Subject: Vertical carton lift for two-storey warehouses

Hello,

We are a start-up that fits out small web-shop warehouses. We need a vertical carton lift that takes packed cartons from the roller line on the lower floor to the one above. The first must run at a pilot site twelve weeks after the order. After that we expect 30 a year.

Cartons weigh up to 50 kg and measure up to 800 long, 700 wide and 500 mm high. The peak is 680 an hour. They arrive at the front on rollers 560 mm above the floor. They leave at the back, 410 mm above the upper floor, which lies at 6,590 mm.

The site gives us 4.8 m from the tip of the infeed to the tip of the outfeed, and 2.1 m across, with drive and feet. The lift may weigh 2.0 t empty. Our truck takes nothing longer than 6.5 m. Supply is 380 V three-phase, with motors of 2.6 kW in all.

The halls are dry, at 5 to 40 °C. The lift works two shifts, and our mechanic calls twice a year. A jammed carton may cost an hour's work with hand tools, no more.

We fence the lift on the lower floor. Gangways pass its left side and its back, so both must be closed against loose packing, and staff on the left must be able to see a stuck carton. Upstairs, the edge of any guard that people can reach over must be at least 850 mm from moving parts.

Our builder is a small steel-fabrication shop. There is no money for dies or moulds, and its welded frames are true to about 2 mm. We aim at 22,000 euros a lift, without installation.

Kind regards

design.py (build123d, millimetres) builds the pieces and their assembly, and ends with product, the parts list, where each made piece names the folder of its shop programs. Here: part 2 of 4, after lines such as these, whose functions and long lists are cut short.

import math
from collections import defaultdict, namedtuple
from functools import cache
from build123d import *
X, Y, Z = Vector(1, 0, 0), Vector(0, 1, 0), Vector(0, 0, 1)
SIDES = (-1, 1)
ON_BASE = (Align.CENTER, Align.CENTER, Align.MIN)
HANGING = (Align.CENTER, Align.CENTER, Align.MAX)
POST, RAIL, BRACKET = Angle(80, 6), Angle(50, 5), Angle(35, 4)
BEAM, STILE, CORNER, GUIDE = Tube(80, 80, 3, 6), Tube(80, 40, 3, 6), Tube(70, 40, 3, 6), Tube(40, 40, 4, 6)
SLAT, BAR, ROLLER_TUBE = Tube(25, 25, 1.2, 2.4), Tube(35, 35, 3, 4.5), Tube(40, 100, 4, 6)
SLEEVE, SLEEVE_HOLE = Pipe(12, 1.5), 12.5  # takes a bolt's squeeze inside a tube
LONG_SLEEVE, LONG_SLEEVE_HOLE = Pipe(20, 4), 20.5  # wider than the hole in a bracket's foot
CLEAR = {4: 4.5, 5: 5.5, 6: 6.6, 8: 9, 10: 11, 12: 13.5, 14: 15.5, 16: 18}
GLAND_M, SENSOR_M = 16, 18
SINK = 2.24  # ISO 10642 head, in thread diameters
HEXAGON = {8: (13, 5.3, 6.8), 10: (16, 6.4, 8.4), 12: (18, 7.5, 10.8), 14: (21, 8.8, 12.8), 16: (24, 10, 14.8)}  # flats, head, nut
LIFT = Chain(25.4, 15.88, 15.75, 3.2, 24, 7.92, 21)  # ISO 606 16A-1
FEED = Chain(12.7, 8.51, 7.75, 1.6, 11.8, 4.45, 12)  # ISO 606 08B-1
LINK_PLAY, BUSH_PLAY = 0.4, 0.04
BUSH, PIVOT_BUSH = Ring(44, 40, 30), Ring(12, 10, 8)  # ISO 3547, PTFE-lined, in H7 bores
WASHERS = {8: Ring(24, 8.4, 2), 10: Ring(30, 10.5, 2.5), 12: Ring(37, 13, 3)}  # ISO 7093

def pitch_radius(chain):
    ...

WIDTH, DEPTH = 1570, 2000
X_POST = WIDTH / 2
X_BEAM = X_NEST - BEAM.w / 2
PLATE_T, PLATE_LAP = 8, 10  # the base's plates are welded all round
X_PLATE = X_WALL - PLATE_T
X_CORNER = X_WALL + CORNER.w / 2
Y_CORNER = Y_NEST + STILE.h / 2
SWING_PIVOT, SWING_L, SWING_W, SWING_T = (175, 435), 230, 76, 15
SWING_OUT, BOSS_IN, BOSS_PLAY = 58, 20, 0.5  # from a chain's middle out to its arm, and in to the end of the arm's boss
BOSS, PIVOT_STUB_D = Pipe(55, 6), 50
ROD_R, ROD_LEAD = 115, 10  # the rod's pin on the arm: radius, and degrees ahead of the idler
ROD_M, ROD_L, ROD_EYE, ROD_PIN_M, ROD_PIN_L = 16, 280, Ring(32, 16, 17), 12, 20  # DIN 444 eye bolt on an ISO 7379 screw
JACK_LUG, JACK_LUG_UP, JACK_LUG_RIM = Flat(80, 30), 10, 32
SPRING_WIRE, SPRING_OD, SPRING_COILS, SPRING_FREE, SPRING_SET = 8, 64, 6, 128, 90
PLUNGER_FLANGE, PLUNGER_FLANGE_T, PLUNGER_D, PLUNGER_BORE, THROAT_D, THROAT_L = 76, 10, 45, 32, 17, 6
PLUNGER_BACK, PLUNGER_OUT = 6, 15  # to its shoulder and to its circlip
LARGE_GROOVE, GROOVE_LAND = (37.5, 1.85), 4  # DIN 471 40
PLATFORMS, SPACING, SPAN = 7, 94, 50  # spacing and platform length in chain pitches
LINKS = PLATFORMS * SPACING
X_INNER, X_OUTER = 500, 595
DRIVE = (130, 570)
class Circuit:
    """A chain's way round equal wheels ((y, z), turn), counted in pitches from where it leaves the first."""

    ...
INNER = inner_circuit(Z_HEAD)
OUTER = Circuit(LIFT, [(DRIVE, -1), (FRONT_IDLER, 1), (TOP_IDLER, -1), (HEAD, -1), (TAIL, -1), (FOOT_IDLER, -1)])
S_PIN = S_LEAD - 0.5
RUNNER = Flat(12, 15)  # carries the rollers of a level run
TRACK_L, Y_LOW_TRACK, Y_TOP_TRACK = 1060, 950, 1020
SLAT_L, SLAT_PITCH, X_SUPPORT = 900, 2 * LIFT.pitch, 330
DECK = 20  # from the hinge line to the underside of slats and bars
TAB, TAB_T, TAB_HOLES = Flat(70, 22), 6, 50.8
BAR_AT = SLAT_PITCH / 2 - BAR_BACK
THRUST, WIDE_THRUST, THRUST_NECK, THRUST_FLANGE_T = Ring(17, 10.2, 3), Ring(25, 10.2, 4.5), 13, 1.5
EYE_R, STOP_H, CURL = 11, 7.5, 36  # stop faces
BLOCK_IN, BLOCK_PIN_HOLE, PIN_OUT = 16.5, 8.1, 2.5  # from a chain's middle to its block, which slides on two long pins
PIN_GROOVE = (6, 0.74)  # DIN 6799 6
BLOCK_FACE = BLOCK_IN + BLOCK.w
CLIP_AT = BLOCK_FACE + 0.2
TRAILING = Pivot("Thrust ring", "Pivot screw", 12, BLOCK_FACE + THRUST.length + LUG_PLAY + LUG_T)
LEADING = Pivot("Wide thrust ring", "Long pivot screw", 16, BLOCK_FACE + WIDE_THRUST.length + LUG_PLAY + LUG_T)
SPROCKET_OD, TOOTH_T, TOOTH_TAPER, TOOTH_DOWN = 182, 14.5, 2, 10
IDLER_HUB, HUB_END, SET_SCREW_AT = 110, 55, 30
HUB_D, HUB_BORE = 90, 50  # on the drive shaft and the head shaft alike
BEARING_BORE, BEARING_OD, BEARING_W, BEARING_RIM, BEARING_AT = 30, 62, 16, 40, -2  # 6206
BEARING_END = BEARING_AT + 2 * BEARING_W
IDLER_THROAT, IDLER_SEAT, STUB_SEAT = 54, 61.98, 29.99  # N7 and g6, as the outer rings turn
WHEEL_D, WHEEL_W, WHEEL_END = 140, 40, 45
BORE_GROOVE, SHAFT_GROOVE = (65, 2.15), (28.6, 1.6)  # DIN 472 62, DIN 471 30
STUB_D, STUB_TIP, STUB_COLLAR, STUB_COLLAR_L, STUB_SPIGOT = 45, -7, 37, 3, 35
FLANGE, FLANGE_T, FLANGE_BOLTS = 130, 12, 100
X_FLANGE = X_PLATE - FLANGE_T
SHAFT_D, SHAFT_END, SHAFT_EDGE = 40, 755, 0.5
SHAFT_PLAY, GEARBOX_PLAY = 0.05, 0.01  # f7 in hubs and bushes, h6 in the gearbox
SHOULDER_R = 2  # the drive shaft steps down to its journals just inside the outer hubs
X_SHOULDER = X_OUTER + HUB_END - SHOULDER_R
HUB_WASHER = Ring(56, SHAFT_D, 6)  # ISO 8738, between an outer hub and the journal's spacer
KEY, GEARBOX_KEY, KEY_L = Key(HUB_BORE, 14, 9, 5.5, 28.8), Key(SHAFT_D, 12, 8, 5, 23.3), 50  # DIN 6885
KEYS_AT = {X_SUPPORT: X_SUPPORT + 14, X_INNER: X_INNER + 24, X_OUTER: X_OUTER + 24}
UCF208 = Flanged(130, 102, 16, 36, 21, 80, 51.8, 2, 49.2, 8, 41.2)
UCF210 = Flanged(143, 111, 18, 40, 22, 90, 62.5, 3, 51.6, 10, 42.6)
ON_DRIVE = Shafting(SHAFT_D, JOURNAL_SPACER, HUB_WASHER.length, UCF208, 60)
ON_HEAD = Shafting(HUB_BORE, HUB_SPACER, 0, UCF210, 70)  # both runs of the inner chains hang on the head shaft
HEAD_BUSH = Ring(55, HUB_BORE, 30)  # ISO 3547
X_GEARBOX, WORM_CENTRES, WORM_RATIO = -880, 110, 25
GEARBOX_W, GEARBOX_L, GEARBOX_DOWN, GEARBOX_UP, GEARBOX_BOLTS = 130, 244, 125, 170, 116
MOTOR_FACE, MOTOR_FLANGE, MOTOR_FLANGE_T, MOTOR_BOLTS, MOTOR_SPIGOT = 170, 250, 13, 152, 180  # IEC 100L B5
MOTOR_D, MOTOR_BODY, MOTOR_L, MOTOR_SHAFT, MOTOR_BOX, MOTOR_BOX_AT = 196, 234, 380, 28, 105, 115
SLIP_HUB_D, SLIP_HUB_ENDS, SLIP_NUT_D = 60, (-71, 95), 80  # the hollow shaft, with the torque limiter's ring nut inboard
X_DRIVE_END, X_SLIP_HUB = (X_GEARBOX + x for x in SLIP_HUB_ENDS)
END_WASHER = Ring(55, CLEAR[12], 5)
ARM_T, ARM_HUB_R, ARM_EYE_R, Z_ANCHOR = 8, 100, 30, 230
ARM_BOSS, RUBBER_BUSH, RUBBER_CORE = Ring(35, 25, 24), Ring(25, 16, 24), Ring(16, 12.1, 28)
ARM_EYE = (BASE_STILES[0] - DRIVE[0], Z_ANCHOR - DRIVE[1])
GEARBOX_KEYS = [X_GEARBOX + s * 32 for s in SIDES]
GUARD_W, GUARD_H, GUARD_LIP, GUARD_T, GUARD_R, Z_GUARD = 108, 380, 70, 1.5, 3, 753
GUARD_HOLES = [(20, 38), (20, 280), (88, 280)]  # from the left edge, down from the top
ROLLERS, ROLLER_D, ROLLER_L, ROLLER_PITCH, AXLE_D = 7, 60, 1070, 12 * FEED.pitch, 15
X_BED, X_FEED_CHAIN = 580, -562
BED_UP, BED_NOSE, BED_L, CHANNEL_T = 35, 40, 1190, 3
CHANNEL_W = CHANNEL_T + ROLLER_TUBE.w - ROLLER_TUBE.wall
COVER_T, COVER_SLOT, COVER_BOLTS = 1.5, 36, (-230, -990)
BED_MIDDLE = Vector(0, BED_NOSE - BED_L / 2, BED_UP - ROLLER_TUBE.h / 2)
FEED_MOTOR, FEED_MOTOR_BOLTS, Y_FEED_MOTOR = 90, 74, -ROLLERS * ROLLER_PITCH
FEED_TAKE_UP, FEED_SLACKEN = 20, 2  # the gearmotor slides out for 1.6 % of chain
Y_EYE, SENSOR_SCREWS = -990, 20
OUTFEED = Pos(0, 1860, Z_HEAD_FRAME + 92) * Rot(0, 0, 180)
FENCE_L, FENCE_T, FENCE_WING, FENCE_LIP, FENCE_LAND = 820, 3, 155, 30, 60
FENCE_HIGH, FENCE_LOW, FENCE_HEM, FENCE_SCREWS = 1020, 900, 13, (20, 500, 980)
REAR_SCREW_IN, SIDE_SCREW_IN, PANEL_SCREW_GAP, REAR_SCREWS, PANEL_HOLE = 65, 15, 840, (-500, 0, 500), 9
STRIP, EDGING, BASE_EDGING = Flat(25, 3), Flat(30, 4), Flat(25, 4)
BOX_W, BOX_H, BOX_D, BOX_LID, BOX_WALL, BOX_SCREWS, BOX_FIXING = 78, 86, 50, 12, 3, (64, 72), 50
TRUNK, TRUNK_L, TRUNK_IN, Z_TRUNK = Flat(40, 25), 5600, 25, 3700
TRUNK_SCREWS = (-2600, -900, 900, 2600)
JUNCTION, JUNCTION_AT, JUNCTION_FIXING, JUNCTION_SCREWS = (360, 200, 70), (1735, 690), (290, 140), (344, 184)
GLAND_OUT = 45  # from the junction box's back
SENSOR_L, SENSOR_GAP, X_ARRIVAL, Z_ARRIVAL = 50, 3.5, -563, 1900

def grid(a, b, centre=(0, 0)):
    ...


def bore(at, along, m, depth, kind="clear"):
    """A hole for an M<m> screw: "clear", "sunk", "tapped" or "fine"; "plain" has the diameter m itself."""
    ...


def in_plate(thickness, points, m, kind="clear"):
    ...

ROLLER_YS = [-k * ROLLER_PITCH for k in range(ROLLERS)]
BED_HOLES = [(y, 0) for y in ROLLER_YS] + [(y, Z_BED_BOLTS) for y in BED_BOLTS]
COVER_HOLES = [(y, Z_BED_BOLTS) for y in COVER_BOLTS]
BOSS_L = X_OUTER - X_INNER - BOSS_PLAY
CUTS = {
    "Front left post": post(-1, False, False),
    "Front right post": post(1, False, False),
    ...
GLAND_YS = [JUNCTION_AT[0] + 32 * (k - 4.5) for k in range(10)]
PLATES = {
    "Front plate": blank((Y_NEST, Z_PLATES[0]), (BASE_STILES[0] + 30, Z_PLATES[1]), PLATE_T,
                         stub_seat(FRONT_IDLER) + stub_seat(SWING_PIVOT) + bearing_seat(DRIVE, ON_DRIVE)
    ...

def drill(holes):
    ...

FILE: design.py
def make_chain_cover():
    """Closes the chain rail; its slots drop over the rollers' necks, and the cover strip shuts them below."""
    with BuildPart() as cover:
        with BuildSketch():
            with Locations((BED_MIDDLE.Y, BED_MIDDLE.Z)):
                RectangleRounded(BED_L, ROLLER_TUBE.h, 3)
            with Locations([(y, -ROLLER_TUBE.h / 2) for y in ROLLER_YS]):
                SlotCenterToCenter(ROLLER_TUBE.h, COVER_SLOT, rotation=90, mode=Mode.SUBTRACT)
        extrude(amount=COVER_T)
        drill(in_plate(COVER_T, COVER_HOLES, 8))
    return cover.part


def make_cover_strip():
    low = BED_UP - ROLLER_TUBE.h
    with BuildPart() as strip:
        with BuildSketch():
            with Locations((BED_MIDDLE.Y, low)):
                RectangleRounded(BED_L, -low - COVER_SLOT / 2, 3, align=(Align.CENTER, Align.MIN))
        extrude(amount=COVER_T)
        drill(in_plate(COVER_T, COVER_HOLES, 8))
    return strip.part


ROD_PIN_HOLES = in_plate(SWING_T, [tuple(Vector(ROD_R, 0).rotate(Axis.Z, -ROD_LEAD))[:2]], ROD_PIN_M, "tapped")


def make_swing_arm():
    """From its pivot along +x to its idler."""
    with BuildPart() as arm:
        with BuildSketch():
            with Locations((SWING_L / 2, 0)):
                SlotCenterToCenter(SWING_L, SWING_W)
            Circle((BOSS.d + 0.3) / 2, mode=Mode.SUBTRACT)
            with Locations((SWING_L, 0)):
                Circle((STUB_SPIGOT + 0.3) / 2, mode=Mode.SUBTRACT)
        extrude(amount=SWING_T)
        drill(ROD_PIN_HOLES)
    return arm.part


def make_torque_arm():
    eye = Vector(ARM_EYE)
    spread = math.degrees(math.acos((ARM_HUB_R - ARM_EYE_R) / eye.length))
    a, b = (eye.normalized().rotate(Axis.Z, s * spread) for s in SIDES)
    with BuildPart() as arm:
        with BuildSketch():
            with BuildLine():
                Line(a * ARM_HUB_R, eye + a * ARM_EYE_R)
                ThreePointArc(eye + a * ARM_EYE_R, eye + eye.normalized() * ARM_EYE_R, eye + b * ARM_EYE_R)
                Line(eye + b * ARM_EYE_R, b * ARM_HUB_R)
                ThreePointArc(b * ARM_HUB_R, -eye.normalized() * ARM_HUB_R, a * ARM_HUB_R)
            make_face()
            Circle(45, mode=Mode.SUBTRACT)
        extrude(amount=ARM_T)
        drill(in_plate(ARM_T, grid(GEARBOX_BOLTS, GEARBOX_BOLTS), 10) + in_plate(ARM_T, [ARM_EYE], ARM_BOSS.outside + 0.3, "plain"))
    return arm.part


def make_motor_guard():
    """Its origin is the top left corner of the front face."""
    with BuildPart() as guard:
        with BuildSketch(Plane.YZ) as section:
            Rectangle(GUARD_T, GUARD_H, align=(Align.MIN, Align.MAX))
            Rectangle(GUARD_LIP, GUARD_T, align=(Align.MIN, Align.MAX))
            fillet(section.vertices().sort_by_distance((GUARD_T, -GUARD_T, 0))[0], GUARD_R)
            fillet(section.vertices().sort_by_distance((0, 0, 0))[0], GUARD_R + GUARD_T)
        extrude(amount=GUARD_W)
        drill([bore((x, 0, -down), Y, 8, GUARD_T) for x, down in GUARD_HOLES])
    return guard.part


FENCE_BOLTS = [OUTFEED.position.Y - y - DEPTH for y in ROLLER_YS[2:]]  # the rollers' own bolts hold it to the rail
FENCE_HOLES = [bore((X_POST - REAR_SCREW_IN - X_BED, FENCE_T, z), -Y, 5, FENCE_T) for z in FENCE_SCREWS]


def make_right_outfeed_guard():
    """Its origin is where the rail's outer face meets the tower's rear face, level with the rollers' axes."""
    low, bend = BED_UP - ROLLER_TUBE.h, 2 * FENCE_T
    with BuildPart() as guard:
        with BuildSketch(Plane.XY.offset(low)) as section:
            Rectangle(FENCE_T, FENCE_L, align=Align.MIN)
            Rectangle(FENCE_WING, FENCE_T, align=Align.MIN)
            with Locations((0, FENCE_L - FENCE_T)):
                Rectangle(FENCE_LIP, FENCE_T, align=Align.MIN)
            fillet(section.vertices().group_by(Axis.X)[1], FENCE_T)
            fillet(section.vertices().group_by(Axis.X)[0], bend)
        extrude(amount=FENCE_HIGH - low)
        with BuildSketch(Plane.YZ):
            Polygon((FENCE_LAND, FENCE_HIGH), (FENCE_L - FENCE_LAND, FENCE_LOW), (FENCE_L, FENCE_LOW), (FENCE_L, FENCE_HIGH), align=None)
            with Locations((FENCE_LAND, low)):
                Rectangle(FENCE_L, -low - FENCE_HEM, align=Align.MIN)
        extrude(amount=FENCE_LIP, mode=Mode.SUBTRACT)
        with Locations((0, 0, low)):
            Box(bend + FENCE_T, FENCE_LAND, FENCE_HEM - low, align=Align.MIN, mode=Mode.SUBTRACT)  # clears a bolt's head
        drill(FENCE_HOLES + [bore((0, y, 0), X, 8, FENCE_T) for y in FENCE_BOLTS])
    return guard.part


def make_left_outfeed_guard():
    with BuildPart() as guard:
        add(mirror(make_right_outfeed_guard(), Plane.YZ, mode=Mode.PRIVATE))
    return guard.part


FEED_MOTOR_HOLES = grid(FEED_MOTOR_BOLTS, FEED_MOTOR_BOLTS - 10, (Y_FEED_MOTOR, BED_MIDDLE.Z))
CHANNEL_HOLES = [(y - BED_MIDDLE.Y, z - BED_MIDDLE.Z, CLEAR[8]) for y, z in BED_HOLES + COVER_HOLES]
CHANNEL_SLOTS = [(y + FEED_SLACKEN - FEED_TAKE_UP / 2 - BED_MIDDLE.Y, z - BED_MIDDLE.Z, d)  # the gearmotor slides to tension the chain
                 for spots, d in ((FEED_MOTOR_HOLES, CLEAR[6]), ([(Y_FEED_MOTOR, 0)], 20)) for y, z in spots]


def make_chain_rail():
    """A folded channel; its flanges cover the rollers' chain."""
    w, h = CHANNEL_W, ROLLER_TUBE.h
    with BuildPart() as rail:
        with BuildSketch(Plane.XZ) as section:
            Rectangle(w, h, align=(Align.MIN, Align.CENTER))
            with Locations((CHANNEL_T, 0)):
                Rectangle(w, h - 2 * CHANNEL_T, align=(Align.MIN, Align.CENTER), mode=Mode.SUBTRACT)
            fillet(section.vertices().group_by(Axis.X)[1], CHANNEL_T)
            fillet(section.vertices().group_by(Axis.X)[0], 2 * CHANNEL_T)
        extrude(amount=BED_L / 2, both=True)
        drill([bore((0, y, z), X, d, CHANNEL_T, "plain") for y, z, d in CHANNEL_HOLES])
        with BuildSketch(Plane.YZ):
            for y, z, d in CHANNEL_SLOTS:
                with Locations((y, z)):
                    SlotCenterToCenter(FEED_TAKE_UP, d)
        extrude(amount=CHANNEL_T, mode=Mode.SUBTRACT)
    return rail.part


# ================================================================ turned pieces
def half_section(points):
    """(radius, z) corners, for a revolve about z."""
    with BuildSketch(Plane.XZ) as section:
        Polygon(*points, align=None)
    return section.sketch


def tooth_gap(chain, outside):
    """ISO 606 gap on the +x axis: seat and flank radii, where they meet, and where the flank passes the tips."""
    seat, flank = 0.515 * chain.roller, 0.12 * chain.roller * (chain.teeth + 2)
    way = Vector(-1, 0).rotate(Axis.Z, -(62 - 45 / chain.teeth))
    roller = Vector(pitch_radius(chain), 0)
    centre, r = roller + way * (seat + flank), outside / 2 + 0.5
    turn = math.acos((centre.length**2 + r**2 - flank**2) / (2 * centre.length * r))
    return seat, flank, roller + way * seat, centre.normalized().rotate(Axis.Z, -math.degrees(turn)) * r


def tooth_gaps(chain, outside):
    seat, flank, end, tip = tooth_gap(chain, outside)
    with BuildSketch() as gap:
        with BuildLine():
            RadiusArc(tip, end, flank)
            RadiusArc(end, (end.X, -end.Y), -seat)
            RadiusArc((end.X, -end.Y), (tip.X, -tip.Y), flank)
            Polyline((tip.X, -tip.Y), (tip.X + 3, -tip.Y), (tip.X + 3, tip.Y), tip)
        make_face()
    with BuildSketch() as gaps:
        with PolarLocations(0, chain.teeth):
            add(gap.sketch)
    return gaps.sketch


def sprocket_outline(hub):
    tip, root, t = SPROCKET_OD / 2, SPROCKET_OD / 2 - TOOTH_DOWN, TOOTH_T / 2
    return [(root, -t), (tip, TOOTH_TAPER - t), (tip, t - TOOTH_TAPER), (root, t), (hub / 2 + 2, t), (hub / 2, t + 2),
            (hub / 2, HUB_END - 1), (hub / 2 - 1, HUB_END)]


def make_idler_sprocket():
    seat, groove, face = IDLER_SEAT / 2, BORE_GROOVE[0] / 2, -TOOTH_T / 2
    inside = [(IDLER_THROAT / 2, HUB_END), (IDLER_THROAT / 2, BEARING_END), (seat, BEARING_END), (seat, BEARING_AT), (groove, BEARING_AT),
              (groove, BEARING_AT - BORE_GROOVE[1]), (seat, BEARING_AT - BORE_GROOVE[1]), (seat, face + 1), (seat + 1, face)]
    with BuildPart() as sprocket:
        revolve(half_section(sprocket_outline(IDLER_HUB) + inside), Axis.Z)
        extrude(tooth_gaps(LIFT, SPROCKET_OD), TOOTH_T, both=True, mode=Mode.SUBTRACT)
    return sprocket.part


SET_SCREW_HOLE = bore((HUB_D / 2, 0, SET_SCREW_AT), -X, 8, HUB_D / 2 - KEY.top, "tapped")


def bored_sprocket(d):
    r, face = d / 2, -TOOTH_T / 2
    with BuildPart() as sprocket:
        revolve(half_section(sprocket_outline(HUB_D) + [(r + 1, HUB_END), (r, HUB_END - 1), (r, face + 1), (r + 1, face)]), Axis.Z)
        extrude(tooth_gaps(LIFT, SPROCKET_OD), TOOTH_T, both=True, mode=Mode.SUBTRACT)
    return sprocket.part


def make_keyed_sprocket():
    """The keyway lies under a tooth gap, so that all four chains run in step."""
    with BuildPart() as sprocket:
        add(bored_sprocket(HUB_BORE))
        Box(KEY.top, KEY.w, 3 * HUB_END, align=(Align.MIN, Align.CENTER, Align.CENTER), mode=Mode.SUBTRACT)
        drill([SET_SCREW_HOLE])
    return sprocket.part


def make_loose_sprocket():
    """Rides on the head shaft on two bushes, so that an outer chain's slack passes on to its take-up."""
    return bored_sprocket(HEAD_BUSH.outside)


def wheel_outline(hub):
    return [(WHEEL_D / 2 - 2, -WHEEL_W / 2), (WHEEL_D / 2, 2 - WHEEL_W / 2), (WHEEL_D / 2, WHEEL_W / 2 - 2), (WHEEL_D / 2 - 2, WHEEL_W / 2),
            (hub / 2, WHEEL_W / 2), (hub / 2, WHEEL_END - 1), (hub / 2 - 1, WHEEL_END)]


def make_support_wheel():
    """Carries a support chain round its shaft, so that the deck keeps its height where cartons pass over."""
    r, face = HUB_BORE / 2, -WHEEL_W / 2
    with BuildPart() as wheel:
        revolve(half_section(wheel_outline(HUB_D) + [(r + 1, WHEEL_END), (r, WHEEL_END - 1), (r, face + 1), (r + 1, face)]), Axis.Z)
        Box(KEY.top, KEY.w, 3 * WHEEL_END, align=(Align.MIN, Align.CENTER, Align.CENTER), mode=Mode.SUBTRACT)
        drill([SET_SCREW_HOLE])
    return wheel.part


STUBS = {"Short stub": [X_OUTER], "Long stub": [X_INNER], "Twin stub": [X_INNER, X_OUTER]}  # the chains that each carries
Stub = namedtuple("Stub", "outline clip_at groove")


def stub_sizes(name):
    """The outline runs from the tip to the spigot; z = 0 is the middle of the innermost chain."""
    if name == "Pivot stub":
        clip_at, groove, flange, plate_t = -BOSS_IN - BOSS_PLAY, LARGE_GROOVE, X_FLANGE - X_INNER, FLANGE_T
        tip, seat, body = math.floor(clip_at - groove[1] - GROOVE_LAND), (SHAFT_D - SHAFT_PLAY) / 2, PIVOT_STUB_D / 2
        shoulder = 2 * (BOSS_L + BOSS_PLAY) - BOSS_IN
        steps = [(body, shoulder)]
    else:
        planes = STUBS.get(name, [0])
        clip_at, groove, tip, seat, body = BEARING_AT, SHAFT_GROOVE, STUB_TIP, STUB_SEAT / 2, STUB_D / 2
        flange, plate_t = (X_FLANGE - planes[0], FLANGE_T) if name in STUBS else (SWING_OUT, SWING_T)
        shoulder = planes[-1] - planes[0] + BEARING_END
        steps = [(STUB_COLLAR / 2, shoulder), (STUB_COLLAR / 2, shoulder + STUB_COLLAR_L), (body, shoulder + STUB_COLLAR_L)]
    spigot, end = STUB_SPIGOT / 2, flange + plate_t - 2
    return Stub([(seat - 1, tip), (seat, tip + 1), (seat, shoulder), *steps, (body, flange), (spigot, flange), (spigot, end - 1), (spigot - 1, end)],
                clip_at, groove)


def stub(name):
    outline, clip_at, (groove_d, groove_w) = stub_sizes(name)
    with BuildPart() as piece:
        revolve(half_section([(0, outline[0][1]), *outline, (0, outline[-1][1])]), Axis.Z)
        with BuildSketch(Plane.XY.offset(clip_at)):
            Circle(STUB_D)
            Circle(groove_d / 2, mode=Mode.SUBTRACT)
        extrude(amount=-groove_w, mode=Mode.SUBTRACT)
    return piece.part


def make_short_stub():
    return stub("Short stub")


def make_long_stub():
    return stub("Long stub")


def make_twin_stub():
    return stub("Twin stub")


def make_arm_stub():
    return stub("Arm stub")


def make_pivot_stub():
    return stub("Pivot stub")


PLUNGER_SHOULDER = PLUNGER_FLANGE_T + SPRING_SET - PLUNGER_BACK
PLUNGER_CLIP = PLUNGER_FLANGE_T + SPRING_SET + JACK_LUG.h + PLUNGER_OUT
PLUNGER_L = math.ceil(PLUNGER_CLIP + LARGE_GROOVE[1] + GROOVE_LAND)
PLUNGER_TAIL = (SHAFT_D - SHAFT_PLAY) / 2
PLUNGER_OUTLINE = [(PLUNGER_TAIL - 1, PLUNGER_L), (PLUNGER_TAIL, PLUNGER_L - 1), (PLUNGER_TAIL, PLUNGER_SHOULDER), (PLUNGER_D / 2, PLUNGER_SHOULDER),
                   (PLUNGER_D / 2, PLUNGER_FLANGE_T), (PLUNGER_FLANGE / 2, PLUNGER_FLANGE_T)]


def make_plunger():
    """Seats and guides a take-up spring. The rod passes through its throat, and the rod's nut bears on its flange at z = 0."""
    inside = [(THROAT_D / 2, 0), (THROAT_D / 2, THROAT_L), (PLUNGER_BORE / 2, THROAT_L), (PLUNGER_BORE / 2, PLUNGER_L)]
    with BuildPart() as plunger:
        revolve(half_section([*PLUNGER_OUTLINE, (PLUNGER_FLANGE / 2, 0), *inside]), Axis.Z)
        with BuildSketch(Plane.XY.offset(PLUNGER_CLIP)):
            Circle(SHAFT_D)
            Circle(LARGE_GROOVE[0] / 2, mode=Mode.SUBTRACT)
        extrude(amount=LARGE_GROOVE[1], mode=Mode.SUBTRACT)
    return plunger.part


def ring(outside, inside, length, edge=0):
    with BuildPart() as piece:
        Cylinder(outside / 2, length, align=ON_BASE)
        Hole(inside / 2)
        if edge:
            chamfer(piece.edges().filter_by(GeomType.CIRCLE), edge)
    return piece.part


SPACER = (STUB_COLLAR, BEARING_BORE + 0.3, X_OUTER - X_INNER - 2 * BEARING_W, 0.5)


def make_idler_spacer():
    return ring(*SPACER)


def make_arm_boss():
    return ring(*ARM_BOSS, 0.5)


def make_end_washer():
    return ring(*END_WASHER)


def make_take_up_spring():
    return ring(SPRING_OD, SPRING_OD - 2 * SPRING_WIRE, SPRING_SET)


def make_inner_take_up_spring():
    return make_take_up_spring()


Shaft = namedtuple("Shaft", "rounds keys holes")  # rounds: from, to and diameter; keys: where those of each size lie
KEYED = {"Drive shaft": (X_SUPPORT, X_INNER, X_OUTER), "Head shaft": (X_SUPPORT, X_INNER)}
HUB_KEYS = {name: [s * KEYS_AT[x] for s in SIDES for x in hubs] for name, hubs in KEYED.items()}
HUB_SEAT, JOURNAL, GEARBOX_SEAT = HUB_BORE - SHAFT_PLAY, SHAFT_D - SHAFT_PLAY, SHAFT_D - GEARBOX_PLAY
SHAFTS = {"Drive shaft": Shaft([(X_DRIVE_END, X_SLIP_HUB, GEARBOX_SEAT), (X_SLIP_HUB, -X_SHOULDER, JOURNAL),
                                (-X_SHOULDER, X_SHOULDER, HUB_SEAT), (X_SHOULDER, SHAFT_END, JOURNAL)],
                               {GEARBOX_KEY: GEARBOX_KEYS, KEY: HUB_KEYS["Drive shaft"]}, [bore(X * X_DRIVE_END, X, 12, 24, "tapped")]),
          "Head shaft": Shaft([(-SHAFT_END, SHAFT_END, HUB_SEAT)], {KEY: HUB_KEYS["Head shaft"]}, [])}
TAP_RUN_OUT = 6  # drilled beyond a blind thread


def shaft(name):
    """Ground bar along x, with all keyways in one line on top."""
    rounds, keys, holes = SHAFTS[name]
    with BuildPart() as piece:
        for a, b, d in rounds:
            with BuildSketch(Plane.YZ.offset(a)):
                Circle(d / 2)
            extrude(amount=b - a)
        rims = piece.edges().filter_by(GeomType.CIRCLE).sort_by(Axis.X)
        shoulders = rims.filter_by(lambda e: math.isclose(abs(e.arc_center.X), X_SHOULDER)).sort_by(SortBy.RADIUS)
        chamfer([rims[0], rims[-1], *shoulders[2:]], SHAFT_EDGE)
        if shoulders:
            fillet(shoulders[:2], SHOULDER_R)
        for key, xs in keys.items():
            with BuildSketch(Plane.XY.offset(key.d / 2 - key.deep)):
                with Locations([(x, 0) for x in xs]):
                    SlotOverall(KEY_L, key.w)
            extrude(amount=key.h, mode=Mode.SUBTRACT)
        drill(holes + [hole._replace(d=hole.d - hole.tap, depth=hole.depth + TAP_RUN_OUT) for hole in holes])
    return piece.part


def make_drive_shaft():
    return shaft("Drive shaft")


def make_head_shaft():
    return shaft("Head shaft")


# ================================================================ chains, bought
def between(a, b):
    """A link's place: y runs from pin a to pin b, z points out of the loop."""
    return Location((a + b) / 2, (math.degrees(math.atan2(b.Z - a.Z, b.Y - a.Y)), 0, 0))


def link_plate(pitch, height):
    """A waisted side plate in the yz plane."""
    neck = Vector(pitch / 2, 0) + Vector(0, height / 2).rotate(Axis.Z, 25)
    with BuildSketch(Plane.YZ) as outline:
        with BuildLine():
            for s in SIDES:
                ThreePointArc((s * neck.X, neck.Y), (s * (pitch + height) / 2, 0), (s * neck.X, -neck.Y))
                Polyline((-neck.X, s * neck.Y), (0, s * 0.36 * height), (neck.X, s * neck.Y))
        make_face()
    return outline.sketch


def pins(chain, d, start, end):
    with Locations([((start + end) / 2, s * chain.pitch / 2, 0) for s in SIDES]):
        Cylinder(d / 2, end - start, rotation=(0, 90, 0))


def staked_pins(chain, play=0):  # pins and the bores of their bushes are eight-sided
    with BuildSketch(Plane.YZ) as section:
        with GridLocations(chain.pitch, 0, 2, 1):
            RegularPolygon((chain.pin + play) / 2, 8, major_radius=not play)
    return section.sketch


def inner_link(chain):
    with BuildPart() as link:
        for s in SIDES:
            extrude(Pos(s * chain.between / 2, 0, 0) * link_plate(chain.pitch, chain.height), chain.plate, dir=X * s)
        pins(chain, chain.roller, -chain.between / 2, chain.between / 2)
        extrude(staked_pins(chain, BUSH_PLAY), chain.between, both=True, mode=Mode.SUBTRACT)
    return link.part.solid()


def outer_link(chain):
    inside = chain.between / 2 + chain.plate + LINK_PLAY
    with BuildPart() as link:
        for s in SIDES:
            extrude(Pos(s * inside, 0, 0) * link_plate(chain.pitch, 0.87 * chain.height), chain.plate, dir=X * s)
        extrude(staked_pins(chain), inside + 1.5 * chain.plate, both=True)
    return link.part.solid()


def chain_loop(circuit, first_pin, attachments=()):
    links = outer_link(circuit.chain), inner_link(circuit.chain)
    return Part(Compound([links[k % 2].moved(between(circuit.point(first_pin + k), circuit.point(first_pin + k + 1)))
                          for k in range(round(circuit.length)) if k not in attachments]).wrapped)


def make_inner_chain():
    return chain_loop(INNER, S_PIN, range(0, LINKS, SPACING))


def make_outer_chain():
    return chain_loop(OUTER, S_PIN - SPAN, range(0, LINKS, SPACING))


ROLLER_CIRCUIT = Circuit(FEED, [((Y_FEED_MOTOR, 0), -1), ((0, 0), -1)])


def make_roller_chain():
    return chain_loop(ROLLER_CIRCUIT, 0)


def make_attachment_link():
    """An outer link whose long pins point to +x and take the block."""
    inside = LIFT.between / 2 + LIFT.plate + LINK_PLAY
    with BuildPart() as link:
        with BuildSketch(Plane.YZ.offset(inside), Plane.YZ.offset(-BLOCK_IN)):
            SlotCenterToCenter(LIFT.pitch, LIFT.height)
        extrude(amount=BLOCK_IN - inside)
        groove_d, groove_w = PIN_GROOVE
        pins(LIFT, LIFT.pin, -BLOCK_IN, CLIP_AT)
        pins(LIFT, groove_d, CLIP_AT, CLIP_AT + groove_w)
        pins(LIFT, LIFT.pin, CLIP_AT + groove_w, BLOCK_FACE + PIN_OUT)
    return link.part


def support_link(tab_at=0):
    """One pitch of one-way chain. The plates' top edges butt when the deck is flat; end links have one eye only."""
    half, inside = SLAT_PITCH / 2, LIFT.between / 2 + LIFT.plate + 0.2
    rear, front = min(-half, tab_at - TAB.h / 2), max(half, tab_at + TAB.h / 2)
    with BuildPart() as link:
        with BuildSketch(Plane.YZ.offset(inside), Plane.YZ.offset(-inside - LIFT.plate)):
            Polygon((rear, -EYE_R), (EYE_R, -EYE_R), (EYE_R, DECK - STOP_H), (front, DECK - STOP_H), (front, DECK), (rear, DECK), align=None)
            if tab_at >= 0:
                with Locations((-half, 0)):
                    Circle(EYE_R)
        extrude(amount=LIFT.plate)
        Cylinder(LIFT.roller / 2, 2 * inside, rotation=(0, 90, 0))
        if tab_at >= 0:
            with Locations((0, -half, 0)):
                Cylinder(LIFT.pin / 2, 2 * inside, rotation=(0, 90, 0))
        if tab_at <= 0:
            with BuildSketch(Plane.YZ.offset(LIFT.between / 2), Plane.YZ.offset(-LIFT.between / 2 - LIFT.plate)):
                with Locations((half / 2, 0)):
                    SlotCenterToCenter(half, 2 * EYE_R)
            extrude(amount=LIFT.plate)
            with Locations((0, half, 0)):
                Cylinder(LIFT.roller / 2, LIFT.between, rotation=(0, 90, 0))
                Cylinder((LIFT.pin + BUSH_PLAY) / 2, 2 * inside, rotation=(0, 90, 0), mode=Mode.SUBTRACT)
        with Locations([(s * (TAB.w / 2 + inside) / 2, tab_at, DECK) for s in SIDES]):
            Box(TAB.w / 2 - inside, TAB.h, TAB_T, align=HANGING)
        drill(tab_holes(tab_at))
    return link.part


def tab_holes(tab_at):
    return [bore((s * TAB_HOLES / 2, tab_at, DECK), -Z, 6, TAB_T, "tapped") for s in SIDES]


def make_support_link():
    return support_link()


def make_leading_link():
    return support_link(BAR_AT)


def make_trailing_link():
    return support_link(-BAR_AT)


# ================================================================ bearings and drive, bought
def make_bearing_inner_ring():
    return ring(BEARING_RIM, BEARING_BORE, BEARING_W, 1)


def make_bearing_outer_ring():
    return ring(BEARING_OD, BEARING_RIM + 0.1, BEARING_W, 1)


def circlip(outside, inside, thickness):
    with BuildPart() as clip:
        with BuildSketch():
            Circle(outside / 2)
            Circle(inside / 2, mode=Mode.SUBTRACT)
            Rectangle(outside, 5, align=(Align.MIN, Align.CENTER), mode=Mode.SUBTRACT)
        extrude(amount=-thickness)
    return clip.part


def make_bore_circlip():
    return circlip(BORE_GROOVE[0], 54, 2)


def make_shaft_circlip():
    return circlip(36, SHAFT_GROOVE[0], 1.5)


def make_large_circlip():
    return circlip(48, LARGE_GROOVE[0], 1.75)


def thrust_ring(outside, inside, length):
    with BuildPart() as piece:
        Cylinder(THRUST_NECK / 2, length, align=ON_BASE)
        with Locations((0, 0, length)):
            Cylinder(outside / 2, THRUST_FLANGE_T, align=HANGING)
        Hole(inside / 2)
    return piece.part


def make_thrust_ring():
    return thrust_ring(*THRUST)


def make_wide_thrust_ring():
    return thrust_ring(*WIDE_THRUST)


def make_bush():
    return ring(*BUSH, 0.5)


def make_head_bush():
    return ring(*HEAD_BUSH, 0.5)


def make_pivot_bush():
    return ring(*PIVOT_BUSH, 0.3)


def make_rubber_bush():
    with BuildPart() as bush:
        Cylinder(RUBBER_BUSH.outside / 2, RUBBER_BUSH.length)
        Cylinder(RUBBER_CORE.outside / 2, RUBBER_CORE.length)
        Hole(RUBBER_CORE.inside / 2)
    return bush.part


def make_pin_clip():
    return circlip(12, PIN_GROOVE[0], 0.7)


def parallel_key(size):
    with BuildPart() as key:
        with BuildSketch():
            SlotOverall(KEY_L, size.w)
        extrude(amount=size.h)
    return key.part


def make_key():
    return parallel_key(KEY)


def make_gearbox_key():
    return parallel_key(GEARBOX_KEY)


def make_hub_washer():
    return ring(*HUB_WASHER, 0.5)

def bearing_housing(unit):
    with BuildPart() as housing:
        with BuildSketch():
            RectangleRounded(unit.side, unit.side, (unit.side - unit.bolts) / 2)
        extrude(amount=unit.t)
        with Locations((0, 0, unit.t)):
            Cone(unit.seat / 2 + 9.5, unit.seat / 2 + 6, unit.h - unit.t, align=ON_BASE)
        with Locations((0, 0, 27)):
            Cylinder(3, unit.seat / 2 + 18, rotation=(-90, 0, 0), align=ON_BASE)  # grease nipple
        Hole(unit.rim / 2 + 0.05)
        with Locations((0, 0, 0), (0, 0, 2 * unit.middle)):
            Cylinder(unit.seat / 2, unit.middle, mode=Mode.SUBTRACT)
        with GridLocations(unit.bolts, unit.bolts, 2, 2):
            Hole(8)
    return housing.part


def make_flange_bearing_housing():
    return bearing_housing(UCF208)


def make_head_flange_bearing_housing():
    return bearing_housing(UCF210)


def grub_holes(sizes):
    unit = sizes.bearing
    return [bore(way * unit.rim / 2 + Z * unit.grub_at, -way, unit.grub, (unit.rim - sizes.d) / 2 + 1, "tapped") for way in (X, X.rotate(Axis.Z, 120))]


def bearing_insert(sizes):
    with BuildPart() as insert:
        add(ring(sizes.bearing.rim, sizes.d, sizes.bearing.insert_w, 0.6))
        drill(grub_holes(sizes))
    return insert.part


def make_flange_bearing_insert():
    return bearing_insert(ON_DRIVE)


def make_head_flange_bearing_insert():
    return bearing_insert(ON_HEAD)


WORM_PLANE = Plane((0, 0, WORM_CENTRES), x_dir=-X, z_dir=Y)  # z runs toward the motor
GEARBOX_ARM_HOLES = [bore((GEARBOX_W / 2, y, z), -X, 10, 18, "tapped") for y, z in grid(GEARBOX_BOLTS, GEARBOX_BOLTS)]
GEARBOX_MOTOR_HOLES = [bore((x, MOTOR_FACE, z), -Y, 12, 14, "tapped") for x, z in grid(MOTOR_BOLTS, MOTOR_BOLTS, (0, WORM_CENTRES))]
GEARBOX_GUARD_HOLES = [bore((x - GEARBOX_W / 2, -GEARBOX_L / 2, Z_GUARD - down - DRIVE[1]), Y, 8, 14, "tapped") for x, down in GUARD_HOLES]


def make_gearbox_housing():
    """The output runs along x through the origin; the worm lies above it."""
    with BuildPart() as housing:
        with BuildSketch(Plane.YZ):
            with Locations((0, (GEARBOX_UP - GEARBOX_DOWN) / 2)):
                RectangleRounded(GEARBOX_L, GEARBOX_UP + GEARBOX_DOWN, 14)
        extrude(amount=GEARBOX_W / 2, both=True)
        with Locations([(s * GEARBOX_W / 2, 0, z) for s in SIDES for z in (108, 126, 144)]):
            Box(24, GEARBOX_L - 50, 11, mode=Mode.SUBTRACT)  # cooling ribs
        with Locations(WORM_PLANE.offset(MOTOR_FACE)):
            Cylinder(58, MOTOR_FACE - GEARBOX_L / 2, align=HANGING)
            Cylinder(MOTOR_FLANGE / 2, 14, align=HANGING)
            with PolarLocations(88, 8, 22.5):
                Box(66, 6, 22, align=HANGING)  # ribs, one each side of every bolt
            Cylinder(MOTOR_SPIGOT / 2, 5, align=HANGING, mode=Mode.SUBTRACT)
            Cylinder(20.05, 40, align=HANGING, mode=Mode.SUBTRACT)
        with Locations(WORM_PLANE.offset(MOTOR_FACE - 29.9)):
            Cylinder(22.05, MOTOR_FACE + 70.2, align=HANGING, mode=Mode.SUBTRACT)
        with BuildSketch(Plane.XY.offset(GEARBOX_UP)):
            with Locations((0, 70)):
                RectangleRounded(80, 70, 10)  # oil filler and breather dome
        extrude(amount=65)
        fillet(housing.edges().filter_by_position(Axis.Z, GEARBOX_UP + 64, GEARBOX_UP + 66).filter_by_position(Axis.Y, 0, GEARBOX_L / 2), 6)
        Cylinder(87.9, 44.4, rotation=(0, 90, 0), mode=Mode.SUBTRACT)
        Cylinder(30.05, GEARBOX_W, rotation=(0, 90, 0), mode=Mode.SUBTRACT)
        drill(GEARBOX_ARM_HOLES + GEARBOX_MOTOR_HOLES + GEARBOX_GUARD_HOLES)
    return housing.part


def make_worm_wheel():
    with BuildPart() as wheel:
        Cylinder(87.5, 44, rotation=(0, 90, 0))
        Cylinder(SLIP_HUB_D / 2, 44, rotation=(0, 90, 0), mode=Mode.SUBTRACT)
    return wheel.part


def make_slip_hub():
    """The gearbox's hollow shaft. Disc springs under its ring nut clamp the worm wheel between friction cones, in the oil."""
    start, end = SLIP_HUB_ENDS
    with BuildPart() as hub:
        with BuildSketch(Plane.YZ.offset(start)):
            Circle(SLIP_HUB_D / 2)
        extrude(amount=end - start)
        with BuildSketch(Plane.YZ.offset(GEARBOX_W / 2 + 3)):
            Circle(SLIP_NUT_D / 2)
        extrude(amount=22)
        with BuildSketch(Plane.YZ.offset(end)):
            with PolarLocations(SLIP_NUT_D / 2, 4):
                Rectangle(6, 7)  # for a hook spanner
        extrude(amount=-16, mode=Mode.SUBTRACT)
        Cylinder(SHAFT_D / 2, 2 * GEARBOX_W, rotation=(0, 90, 0), mode=Mode.SUBTRACT)
        Box(2 * GEARBOX_W, GEARBOX_KEY.w, GEARBOX_KEY.top, align=ON_BASE, mode=Mode.SUBTRACT)
    return hub.part


def make_worm():
    """In the motor's coordinates: its hollow end takes the keyed motor shaft."""
    with BuildPart() as worm:
        with Locations((0, 0, 6)):
            Cylinder(20, 24, align=ON_BASE)
        with Locations((0, 0, 30)):
            Cylinder(22, MOTOR_FACE + 70, align=ON_BASE)
        Cylinder(MOTOR_SHAFT / 2, 64, align=ON_BASE, mode=Mode.SUBTRACT)
        Box(8, 17.3, 64, align=(Align.CENTER, Align.MIN, Align.MIN), mode=Mode.SUBTRACT)
    return worm.part


def make_motor_housing():
    """The flange's face is z = 0, the shaft points to +z, the terminal box to +y."""
    with BuildPart() as housing:
        with BuildSketch(Plane.XY.offset(-50)):
            Circle(MOTOR_D / 2 - 12)
            with PolarLocations(MOTOR_D / 2 - 10, 36):
                Rectangle(20, 3.5)
        extrude(amount=50 - MOTOR_BODY)
        Cylinder(MOTOR_D / 2 - 10, 50, align=HANGING)
        Cylinder(MOTOR_FLANGE / 2, MOTOR_FLANGE_T, align=HANGING)
        Cylinder(MOTOR_SPIGOT / 2, 4, align=ON_BASE)
        with GridLocations(MOTOR_BOLTS, MOTOR_BOLTS, 2, 2):
            Cylinder(7.25, MOTOR_FLANGE_T, align=HANGING, mode=Mode.SUBTRACT)
        with Locations((0, 118, -MOTOR_BOX_AT)):
            Box(MOTOR_BOX, 76, MOTOR_BOX)
            with Locations((0, 40, 0)):
                Box(MOTOR_BOX + 10, 12, MOTOR_BOX + 10)
            with Locations([(s * 25, 7, -MOTOR_BOX / 2) for s in SIDES]):
                Cylinder(12, 22, align=HANGING)  # glands for motor and brake
        Hole(MOTOR_SHAFT / 2 + 0.05)
        with Locations((0, 0, -55)):
            Cylinder(49.5, 150, align=HANGING, mode=Mode.SUBTRACT)  # the stator's bore
    return housing.part


def make_motor_rotor():
    with BuildPart() as rotor:
        with Locations((0, 0, 60)):
            Cylinder(MOTOR_SHAFT / 2, MOTOR_L + 40, align=HANGING)
        with Locations((0, 13.5, 32)):
            Box(8, 7, 50)
        with Locations((0, 0, -55.2)):
            Cylinder(49, 149.6, align=HANGING)
        with Locations((0, 0, 38 - MOTOR_L)):
            with PolarLocations(45, 7):
                Box(70, 3, 30)  # fan
    return rotor.part


def make_motor_brake():
    return ring(148, MOTOR_SHAFT + 1, 55, 2)


def make_motor_cowl():
    with BuildPart() as cowl:
        Cylinder(MOTOR_D / 2, MOTOR_L - MOTOR_BODY, align=ON_BASE)
        fillet(cowl.edges().group_by(Axis.Z)[0], 12)
        offset(amount=-1.5, openings=cowl.faces().sort_by(Axis.Z)[-1])
        with GridLocations(16, 16, 7, 7):
            Box(10, 10, 6, mode=Mode.SUBTRACT)
    return cowl.part


# ================================================================ conveyor parts, bought
FEED_OD, FEED_T = 54, 7


def feed_teeth():
    Cylinder(FEED_OD / 2, FEED_T)
    extrude(tooth_gaps(FEED, FEED_OD), FEED_T, both=True, mode=Mode.SUBTRACT)


def make_roller():
    """Along z, from its sprocket at the origin."""
    start = -X_FEED_CHAIN - ROLLER_L / 2
    with BuildPart() as roller:
        feed_teeth()
        Cylinder(16, start, align=ON_BASE)
        with Locations((0, 0, start)):
            Cylinder(ROLLER_D / 2, ROLLER_L, align=ON_BASE)
        chamfer(roller.edges().filter_by(GeomType.CIRCLE).filter_by(lambda e: abs(e.radius - ROLLER_D / 2) < 0.01), 2)
        Hole(AXLE_D / 2 + 0.05)
    return roller.part


AXLE_ENDS = CHANNEL_T - X_BED - X_FEED_CHAIN, X_BED - ROLLER_TUBE.w - X_FEED_CHAIN
AXLE_HOLES = [bore(Z * z, Z * -s, 8, 20, "tapped") for s, z in zip(SIDES, AXLE_ENDS)]


def make_roller_axle():
    with BuildPart() as axle:
        with Locations((0, 0, AXLE_ENDS[0])):
            Cylinder(AXLE_D / 2, AXLE_ENDS[1] - AXLE_ENDS[0], align=ON_BASE)
        drill(AXLE_HOLES)
    return axle.part


GEARMOTOR_HOLES = [bore((y - Y_FEED_MOTOR, z, 0), -Z, 6, 14, "tapped") for y, z in FEED_MOTOR_HOLES]


def make_roller_gearmotor():
    with BuildPart() as motor:
        with BuildSketch():
            with Locations((0, BED_MIDDLE.Z)):
                RectangleRounded(FEED_MOTOR, FEED_MOTOR, 6)
        extrude(amount=-75)
        with Locations((0, BED_MIDDLE.Z, -75)):
            Cylinder(FEED_MOTOR / 2 - 1, 130, align=HANGING)
            with Locations((0, -FEED_MOTOR / 2, -50)):
                Box(50, 40, 60)  # terminal box
        Cylinder(AXLE_D / 2 + 0.05, 30.1, align=HANGING, mode=Mode.SUBTRACT)
        drill(GEARMOTOR_HOLES)
    return motor.part


def make_gearmotor_shaft():
    with BuildPart() as piece:
        with Locations((0, 0, -30)):
            Cylinder(AXLE_D / 2, 66, align=ON_BASE)
        with Locations((7, 0, 25)):
            Box(5, 5, 20)
    return piece.part


PINION_HOLE = bore((16, 0, 12), -X, 5, 6.2, "tapped")


def make_roller_pinion():
    with BuildPart() as pinion:
        feed_teeth()
        Cylinder(16, 18, align=ON_BASE)
        Hole(AXLE_D / 2)
        Box(9.8, 5, 60, align=(Align.MIN, Align.CENTER, Align.CENTER), mode=Mode.SUBTRACT)
        drill([PINION_HOLE])
    return pinion.part


# ================================================================ electrics, bought
def lid_holes(screws, depth):
    return [bore((x, y, depth), -Z, 4, 14, "tapped") for x, y in grid(*screws)]


def enclosure(w, h, depth, screws, fixing, entries):
    with BuildPart() as box:
        with BuildSketch():
            RectangleRounded(w, h, 5)
        extrude(amount=depth)
        with BuildSketch(Plane.XY.offset(BOX_WALL)):
            Rectangle(w - 2 * BOX_WALL, h - 2 * BOX_WALL)
            with GridLocations(*screws, 2, 2):
                Rectangle(12, 12, mode=Mode.SUBTRACT)
        extrude(amount=depth, mode=Mode.SUBTRACT)
        drill(lid_holes(screws, depth) + in_plate(BOX_WALL, fixing, 4) + entries)
    return box.part


BOX_FIXINGS = [(0, s * BOX_FIXING / 2) for s in SIDES]
SPARE_ENTRY = bore((0, -BOX_H / 2, BOX_D / 2), Y, 20, BOX_WALL, "plain")
JUNCTION_ENTRIES = [bore((y - JUNCTION_AT[0], s * JUNCTION[1] / 2, GLAND_OUT), Y * -s, GLAND_M + 0.3, BOX_WALL, "plain")
                    for s, ys in zip(SIDES, (GLAND_YS, GLAND_YS[:4] + GLAND_YS[6:])) for y in ys]


def make_button_box():
    return enclosure(BOX_W, BOX_H, BOX_D, BOX_SCREWS, BOX_FIXINGS, in_plate(BOX_WALL, [(0, 0)], GLAND_M) + [SPARE_ENTRY])


def make_blanking_plug():
    with BuildPart() as plug:
        Cylinder(SPARE_ENTRY.d / 2, BOX_WALL, align=ON_BASE)
        with Locations((0, 0, BOX_WALL)):
            Cylinder(SPARE_ENTRY.d / 2 + 2, 1.5, align=ON_BASE)
    return plug.part


def make_button_lid():
    with BuildPart() as lid:
        with BuildSketch():
            RectangleRounded(BOX_W, BOX_H, 5)
        extrude(amount=BOX_LID)
        chamfer(lid.edges().group_by(Axis.Z)[-1], 1.5)
        Box(BOX_SCREWS[0] - 12, BOX_SCREWS[1] - 12, BOX_LID - BOX_WALL, align=ON_BASE, mode=Mode.SUBTRACT)
        Hole(22.3 / 2)  # IEC 60947-5-1 panel hole
        drill(in_plate(BOX_LID, grid(*BOX_SCREWS), 4))
    return lid.part


def panel_body(collar, depth, plunger=0):
    with BuildPart() as body:
        Cylinder(29.5 / 2, collar, align=ON_BASE)
        Cylinder(11, 16, align=HANGING)
        Box(15, 15, depth, align=HANGING)  # contacts and terminals
        if plunger:
            Cylinder(plunger / 2 + 0.05, collar, align=ON_BASE, mode=Mode.SUBTRACT)
    return body.part


def make_stop_body():
    return panel_body(11, 47, 18)


def make_stop_head():
    with BuildPart() as head:
        with Locations((0, 0, 20)):
            Cylinder(20, 14, align=ON_BASE)
        fillet(head.edges().group_by(Axis.Z)[-1], 7)
        with Locations((0, 0, 5)):
            Cylinder(9, 15, align=ON_BASE)
    return head.part


def make_lamp_body():
    return panel_body(4, 42)


def make_lamp_lens():
    with BuildPart() as lens:
        Cylinder(14, 10, align=ON_BASE)
        fillet(lens.edges().group_by(Axis.Z)[-1], 5)
    return lens.part


def make_panel_nut():
    return ring(29, 22, 6, 0.5)


def make_cable_gland():
    with BuildPart() as gland:
        with BuildSketch():
            RegularPolygon(9.5, 6, major_radius=False)
        extrude(amount=19)
        with Locations((0, 0, 19)):
            Cone(9.5, 7.6, 6, align=ON_BASE)
        Cylinder(8, 8, align=HANGING)
        Hole(5.1)
    return gland.part


def make_junction_box():
    return enclosure(*JUNCTION, JUNCTION_SCREWS, grid(*JUNCTION_FIXING), JUNCTION_ENTRIES)


def make_terminal_row():
    with BuildPart() as row:
        Box(320, 35, 7.5, align=ON_BASE)  # EN 60715 rail
        with Locations((0, 0, 7.5)):
            with GridLocations(5.2, 0, 60, 1):
                Box(4.8, 48, 36, align=ON_BASE)
    return row.part


def make_junction_lid():
    """Carries the keyed multipole socket for the cabinet's cable."""
    with BuildPart() as lid:
        with BuildSketch():
            RectangleRounded(*JUNCTION[:2], 5)
        extrude(amount=BOX_LID)
        Box(113, 43, BOX_LID + 28, align=ON_BASE)
        Box(JUNCTION_SCREWS[0] - 12, JUNCTION_SCREWS[1] - 12, BOX_LID - BOX_WALL, align=ON_BASE, mode=Mode.SUBTRACT)
        with Locations((0, 0, BOX_LID + 28)):
            with GridLocations(8, 7, 10, 4):
                Box(3, 3, 12, align=HANGING, mode=Mode.SUBTRACT)
            with Locations((48, 14, 0)):
                Box(4, 4, 12, align=HANGING, mode=Mode.SUBTRACT)
        drill(in_plate(BOX_LID, grid(*JUNCTION_SCREWS), 4))
    return lid.part


TRUNK_WALL = 2
TRUNK_HOLES = in_plate(TRUNK_WALL, [(0, z) for z in TRUNK_SCREWS], 4)


def make_trunking():
    with BuildPart() as duct:
        Box(TRUNK.w, TRUNK_L, TRUNK.h, align=ON_BASE)
        with Locations((0, 0, TRUNK_WALL)):
            Box(TRUNK.w - 2 * TRUNK_WALL, TRUNK_L, TRUNK.h, align=ON_BASE, mode=Mode.SUBTRACT)
        drill(TRUNK_HOLES)
    return duct.part


def make_trunking_lid():
    with BuildPart() as lid:
        with Locations((0, 0, TRUNK_WALL)):
            Box(TRUNK.w + 2 * TRUNK_WALL, TRUNK_L, 8, align=HANGING)
        Box(TRUNK.w, TRUNK_L, 8, align=HANGING, mode=Mode.SUBTRACT)
    return lid.part


EYE_HOLES = in_plate(BOX_WALL, [(0, s * SENSOR_SCREWS) for s in SIDES], 4)


def make_inductive_switch():
    """IEC 60947-5-2 barrel; it senses at z = 0."""
    with BuildPart() as switch:
        Cylinder(SENSOR_M / 2, SENSOR_L - 10, align=ON_BASE)
        Cylinder(5, SENSOR_L, align=ON_BASE)
    return switch.part


def plain_nut(flats, m, height):
    with BuildPart() as nut:
        extrude(hexagon(flats), height)
        Hole(m / 2)
    return nut.part


def make_switch_nut():
    return plain_nut(24, SENSOR_M, 4)


def make_gland_nut():
    return plain_nut(22, GLAND_M, 5)


def make_earth_lug():
    with BuildPart() as lug:
        with BuildSketch():
            Circle(6)
            Rectangle(6, 14, align=(Align.CENTER, Align.MIN))
            Circle(3.2, mode=Mode.SUBTRACT)
        extrude(amount=1)
        with Locations((0, 18, 0)):
            Box(6, 10, 6, align=ON_BASE)  # crimped barrel
    return lug.part


def make_photo_eye():
    with BuildPart() as eye:
        Box(24, 2 * SENSOR_SCREWS + 12, BOX_WALL, align=ON_BASE)
        Box(24, 18, 50, align=ON_BASE)
        with Locations((-12, 0, 38)):
            Cylinder(7, 4, rotation=(0, 90, 0))
        drill(EYE_HOLES)
    return eye.part


CARTON = (560, 700, 450)


def make_carton():
    with BuildPart() as carton:
        Box(*CARTON, align=ON_BASE)
    return carton.part


# ================================================================ fasteners
def hexagon(flats, z=0):
    with BuildSketch(Plane.XY.offset(z)) as outline:
        RegularPolygon(flats / 2, 6, major_radius=False)
    return outline.sketch


def make_bolt(m, length):
    with BuildPart() as bolt:
        extrude(hexagon(HEXAGON[m][0]), HEXAGON[m][1])
        Cylinder(m / 2, length, align=HANGING)
    return bolt.part


def make_nut(m):
    return plain_nut(HEXAGON[m][0], m, HEXAGON[m][2])


def make_lock_nut(m):
    flats, _, height = HEXAGON[m]
    with BuildPart() as nut:
        extrude(hexagon(flats), height)
        with Locations((0, 0, height)):
            Cone(0.47 * flats, 0.4 * flats, 0.3 * m, align=ON_BASE)
        Hole(m / 2)
    return nut.part


def make_washer(m):
    return ring(*WASHERS[m])


def make_strip_spacer():
    return ring(10, CLEAR[4], POST.wall - STRIP.h)


def socket_screw(head, m, length, key):
    """head: its (radius, z) corners from the shank up."""
    top = head[-1][1]
    with BuildPart() as screw:
        revolve(half_section([(0, -length), (m / 2, -length), *head, (0, top)]), Axis.Z)
        extrude(hexagon(key, top), -0.5 * key, mode=Mode.SUBTRACT)
    return screw.part


SOCKET = {4: 2.5, 5: 3, 6: 4, 8: 5}
BUTTON = {4: 7.6, 5: 9.5, 6: 10.5, 8: 14}


def make_sunk_screw(m, length):
    return socket_screw([(m / 2, (1 - SINK) * m / 2), (SINK * m / 2, 0)], m, length, SOCKET[m])


def make_button_screw(m, length):
    return socket_screw([(m / 2, 0), (BUTTON[m] / 2, 0), (m / 2, 0.55 * m)], m, length, SOCKET[m])


def make_set_screw(m, length):
    return socket_screw([(m / 2, 0)], m, length, m / 2)


def make_eye_bolt():
    """Its eye lies about x, its shank along +z."""
    with BuildPart() as bolt:
        Cylinder(ROD_M / 2, ROD_L, align=ON_BASE)
        Cylinder(ROD_EYE.outside / 2, ROD_EYE.length, rotation=(0, 90, 0))
        Cylinder(ROD_EYE.inside / 2 + 0.02, ROD_EYE.length, rotation=(0, 90, 0), mode=Mode.SUBTRACT)
    return bolt.part


PIVOT_THREAD, ROD_PIN_THREAD = 13, 18  # ISO 7379, M8 and M12
SHANKS = {"Rod screw": ROD_PIN_L + ROD_PIN_THREAD} | {pivot.screw: pivot.shoulder + PIVOT_THREAD for pivot in (TRAILING, LEADING)}


def make_shoulder_screw(d, shoulder, m, thread):
    r, (head, height) = d / 2 - 0.02, {10: (16, 7), 16: (24, 10)}[d]  # ISO 7379
    return socket_screw([(m / 2, -shoulder), (r, -shoulder), (r, 0), (head / 2, 0), (head / 2, height)], m, shoulder + thread, d / 2)


# ================================================================ where each copy stands, and when it goes in
PLACES, BODIES = defaultdict(list), defaultdict(list, frame=[])
JOINS, JOINTS, LOOPS, COUPLES, FOLLOWERS, SPRINGS, STOPS, ORDER = ([] for _ in range(8))


def at(origin, x=X, z=Z):
    return Location(Plane(Vector(origin), x_dir=x, z_dir=z))


def corner(origin, leg_x, leg_y):
    """An angle with its heel at origin."""
    return at(origin, leg_x, leg_x.cross(leg_y))


def turned(place, way):
    return (place * Pos(way)).position - place.position


def copy(piece, place, body="frame"):
    PLACES[piece].append(place)
    BODIES[body].append(f"{piece}-{len(PLACES[piece])}")
    return BODIES[body][-1]


def put(steps, copies, way=Z, travel=100, then=()):
    """then: further moves on the way out."""
    steps.append({"put": copies, **({"path": [way * travel, *then]} if then else {"from": way, "travel": travel})})


def fit(steps, piece, place, way=Z, travel=100, body="frame", weld=()):
    name = copy(piece, place, body)
    put(steps, [name], way, travel)
    JOINS.extend([name, other, "weld"] for other in weld)  # MAG fillets
    return name


def press_in(steps, piece, place, host, way, body="frame"):
    JOINS.append([fit(steps, piece, place, way, body=body), host, "press"])


def put_group(steps, name, group, way=Z, travel=100, then=()):
    steps.append({"group": name, "steps": group})
    put(steps, ["@" + name], way, travel, then)


def fasten(steps, piece, points, way, body="frame", singly=False, then=()):
    """Screws or nuts that bear at the points and come from way; singly, where each has its own way there."""
    names = [copy(piece, Location(Plane(Vector(p), z_dir=way)), body) for p in points]
    length = piece.rpartition("x")[2]
    for batch in [[name] for name in names] if singly else [names]:
        put(steps, batch, way, (int(length) if length.isdigit() else SHANKS.get(piece, 20)) + 2, then)
    return names


def screw_into(steps, piece, place, holes, grip=0, body="frame", singly=False):
    """A screw in each of a piece's parallel holes, with its head grip above the mouth."""
    return fasten(steps, piece, [(place * Pos(h.at - h.along * grip)).position for h in holes], turned(place, -holes[0].along), body, singly)


def bolt_through(steps, piece, nut, points, way, grip, then=()):
    fasten(steps, piece, points, way, singly=not then, then=then)
    fasten(steps, nut, [Vector(p) - way * grip for p in points], -way, singly=not then, then=then)


def sleeve_up(steps, piece, host, then=()):
    """A sleeve in each wide hole of the last copy of host."""
    place, holes = PLACES[host][-1], [hole for hole in CUTS[host].holes if hole.d in (SLEEVE_HOLE, LONG_SLEEVE_HOLE)]
    seats = [place * Location(Plane(hole.at + hole.along * CUTS[piece].length / 2, z_dir=hole.along)) for hole in holes]
    for seat in seats:
        put(steps, [copy(piece, seat)], turned(seat, -Z), 100, then)


def joint(name, point, axis, on="frame", kind="hinge", **words):
    JOINTS.append({"name": name, "type": kind, "on": on, "moves": name, "at": Vector(point), "axis": axis, **words})


def on_side(side, x, name):
    """A plate of the side walls, with its inner face at x."""
    return at((side * x - (side < 0) * PLATES[name].thickness, 0, 0), Y, X) * Pos(PLATES[name].middle)


def hand(side):
    return "left" if side < 0 else "right"


def handed(side, piece):
    return f"{hand(side).title()} {piece}"


CHAIN_PLANES = [(s, x) for s in SIDES for x in (X_INNER, X_OUTER)]


def chain_name(side, x):
    return f"{hand(side)} {'inner' if x == X_INNER else 'outer'}"


def chain_drives(name, follower, side, x, ratio):
    # "crossed" marks an idler that runs on the back of its chain; no chain crosses itself
    chain = f"{'Inner' if x == X_INNER else 'Outer'} chain-{SIDES.index(side) + 1}"
    COUPLES.append({"follows": name, "drive": "lift", "ratio": ratio, "belt": chain, "crossed": ratio < 0,
                    "between": [follower, f"Keyed sprocket-{CHAIN_PLANES.index((side, x)) + 1}"]})


# ---------------------------------------------------------------- welded base and head sections
def side_frame(steps, side, z0, height, beams, corners, stiles, plates, crossing):
    """Two beams, four stiles and two plates; z0 is the top of the lower beam."""
    x, middle = side * X_BEAM, z0 + height / 2
    low = fit(steps, beams[0], at((x, DEPTH / 2, z0 - BEAM.h / 2), Z, Y * side), X * side, weld=crossing)
    row = [(corners[0], X_CORNER, Y_CORNER, Y), *((piece, X_BEAM, y, Y * side) for piece, y in stiles), (corners[1], X_CORNER, DEPTH - Y_CORNER, -Y)]
    row = [fit(steps, piece, corner((side * out, y, middle), X * side, face), weld=[low]) for piece, out, y, face in row]
    top = fit(steps, beams[1], at((x, DEPTH / 2, z0 + height + BEAM.h / 2), Z, Y * side), weld=row)
    walls = [fit(steps, piece, on_side(side, X_PLATE, piece), X * -side, weld=pair + [low, top] * (PLATES[piece].h > height))
             for piece, pair in zip(plates, (row[:2], row[2:]))]
    return low, top, walls


def track(welding, fitting, side, walls, arm, centre):
    """A level tube on two arms, with a runner on top."""
    x, y, z = centre
    arms = [fit(welding, arm, at((side * (X_PLATE - CUTS[arm].length / 2), y + end * (TRACK_L - GUIDE.w) / 2, z), Y, X), X * -side, weld=[wall])
            for end, wall in zip(SIDES, walls)]
    fit(welding, "Track", at((side * x, y, z), Z, Y), X * -side, weld=arms)
    place = at((side * x, y, z + (GUIDE.w + RUNNER.h) / 2), -X, Y)
    fit(fitting, "Runner", place, Z, 30)
    screw_into(fitting, "Sunk screw M4x20", place, CUTS["Runner"].holes)


def idlers(steps, name, side, centre, planes, turn, carrier="frame"):
    """The sprockets that run on one stub."""
    inward = X * -side
    for x in planes[::-1]:
        body = f"{chain_name(side, x)} {name} idler"
        place = at((side * x, *centre), (INNER if x == X_INNER else OUTER).gap_way(centre, S_PIN), -inward)
        wheel = []
        sprocket = fit(wheel, "Idler sprocket", place, body=body)
        for z in (BEARING_AT + BEARING_W, BEARING_AT):
            seat = place * Pos(0, 0, z)
            put(wheel, [copy("Bearing outer ring", seat, body), copy("Bearing inner ring", seat, carrier)], inward)
        fit(wheel, "Bore circlip", seat, inward, body=body)
        put_group(steps, body, wheel, inward, 200)
        if x == planes[0]:
            fit(steps, "Shaft circlip", seat, inward, body=carrier)
        else:
            fit(steps, "Idler spacer", seat * Rot(180, 0, 0), inward, 120, body=carrier)
        joint(body, place.position, -X, carrier)
        chain_drives(body, sprocket, side, x, turn)


def flanged_stub(steps, name, side, centre, piece, x, heads):
    """Welded on the flange's inner face only, and bolted through the wall; heads: the way from which the bolts go in."""
    unit, grip = [], FLANGE_T + PLATE_T
    flange = fit(unit, "Stub flange", at((side * X_PLATE, *centre), Y, X * -side))
    fit(unit, piece, at((side * x, *centre), Y, X * side), X * -side, weld=[flange])
    put_group(steps, f"{hand(side)} {name} stub", unit, X * -side)
    points = [Vector(side * (X_FLANGE + grip / 2), y, z) + heads * grip / 2 for y, z in grid(FLANGE_BOLTS, FLANGE_BOLTS, centre)]
    bolt_through(steps, "Bolt M10x35", "Lock nut M10", points, heads, grip)


def fixed_idlers(steps, name, side, centre, piece, turn):
    flanged_stub(steps, name, side, centre, piece, STUBS[piece][0], X * side)
    idlers(steps, name, side, centre, STUBS[piece], turn)
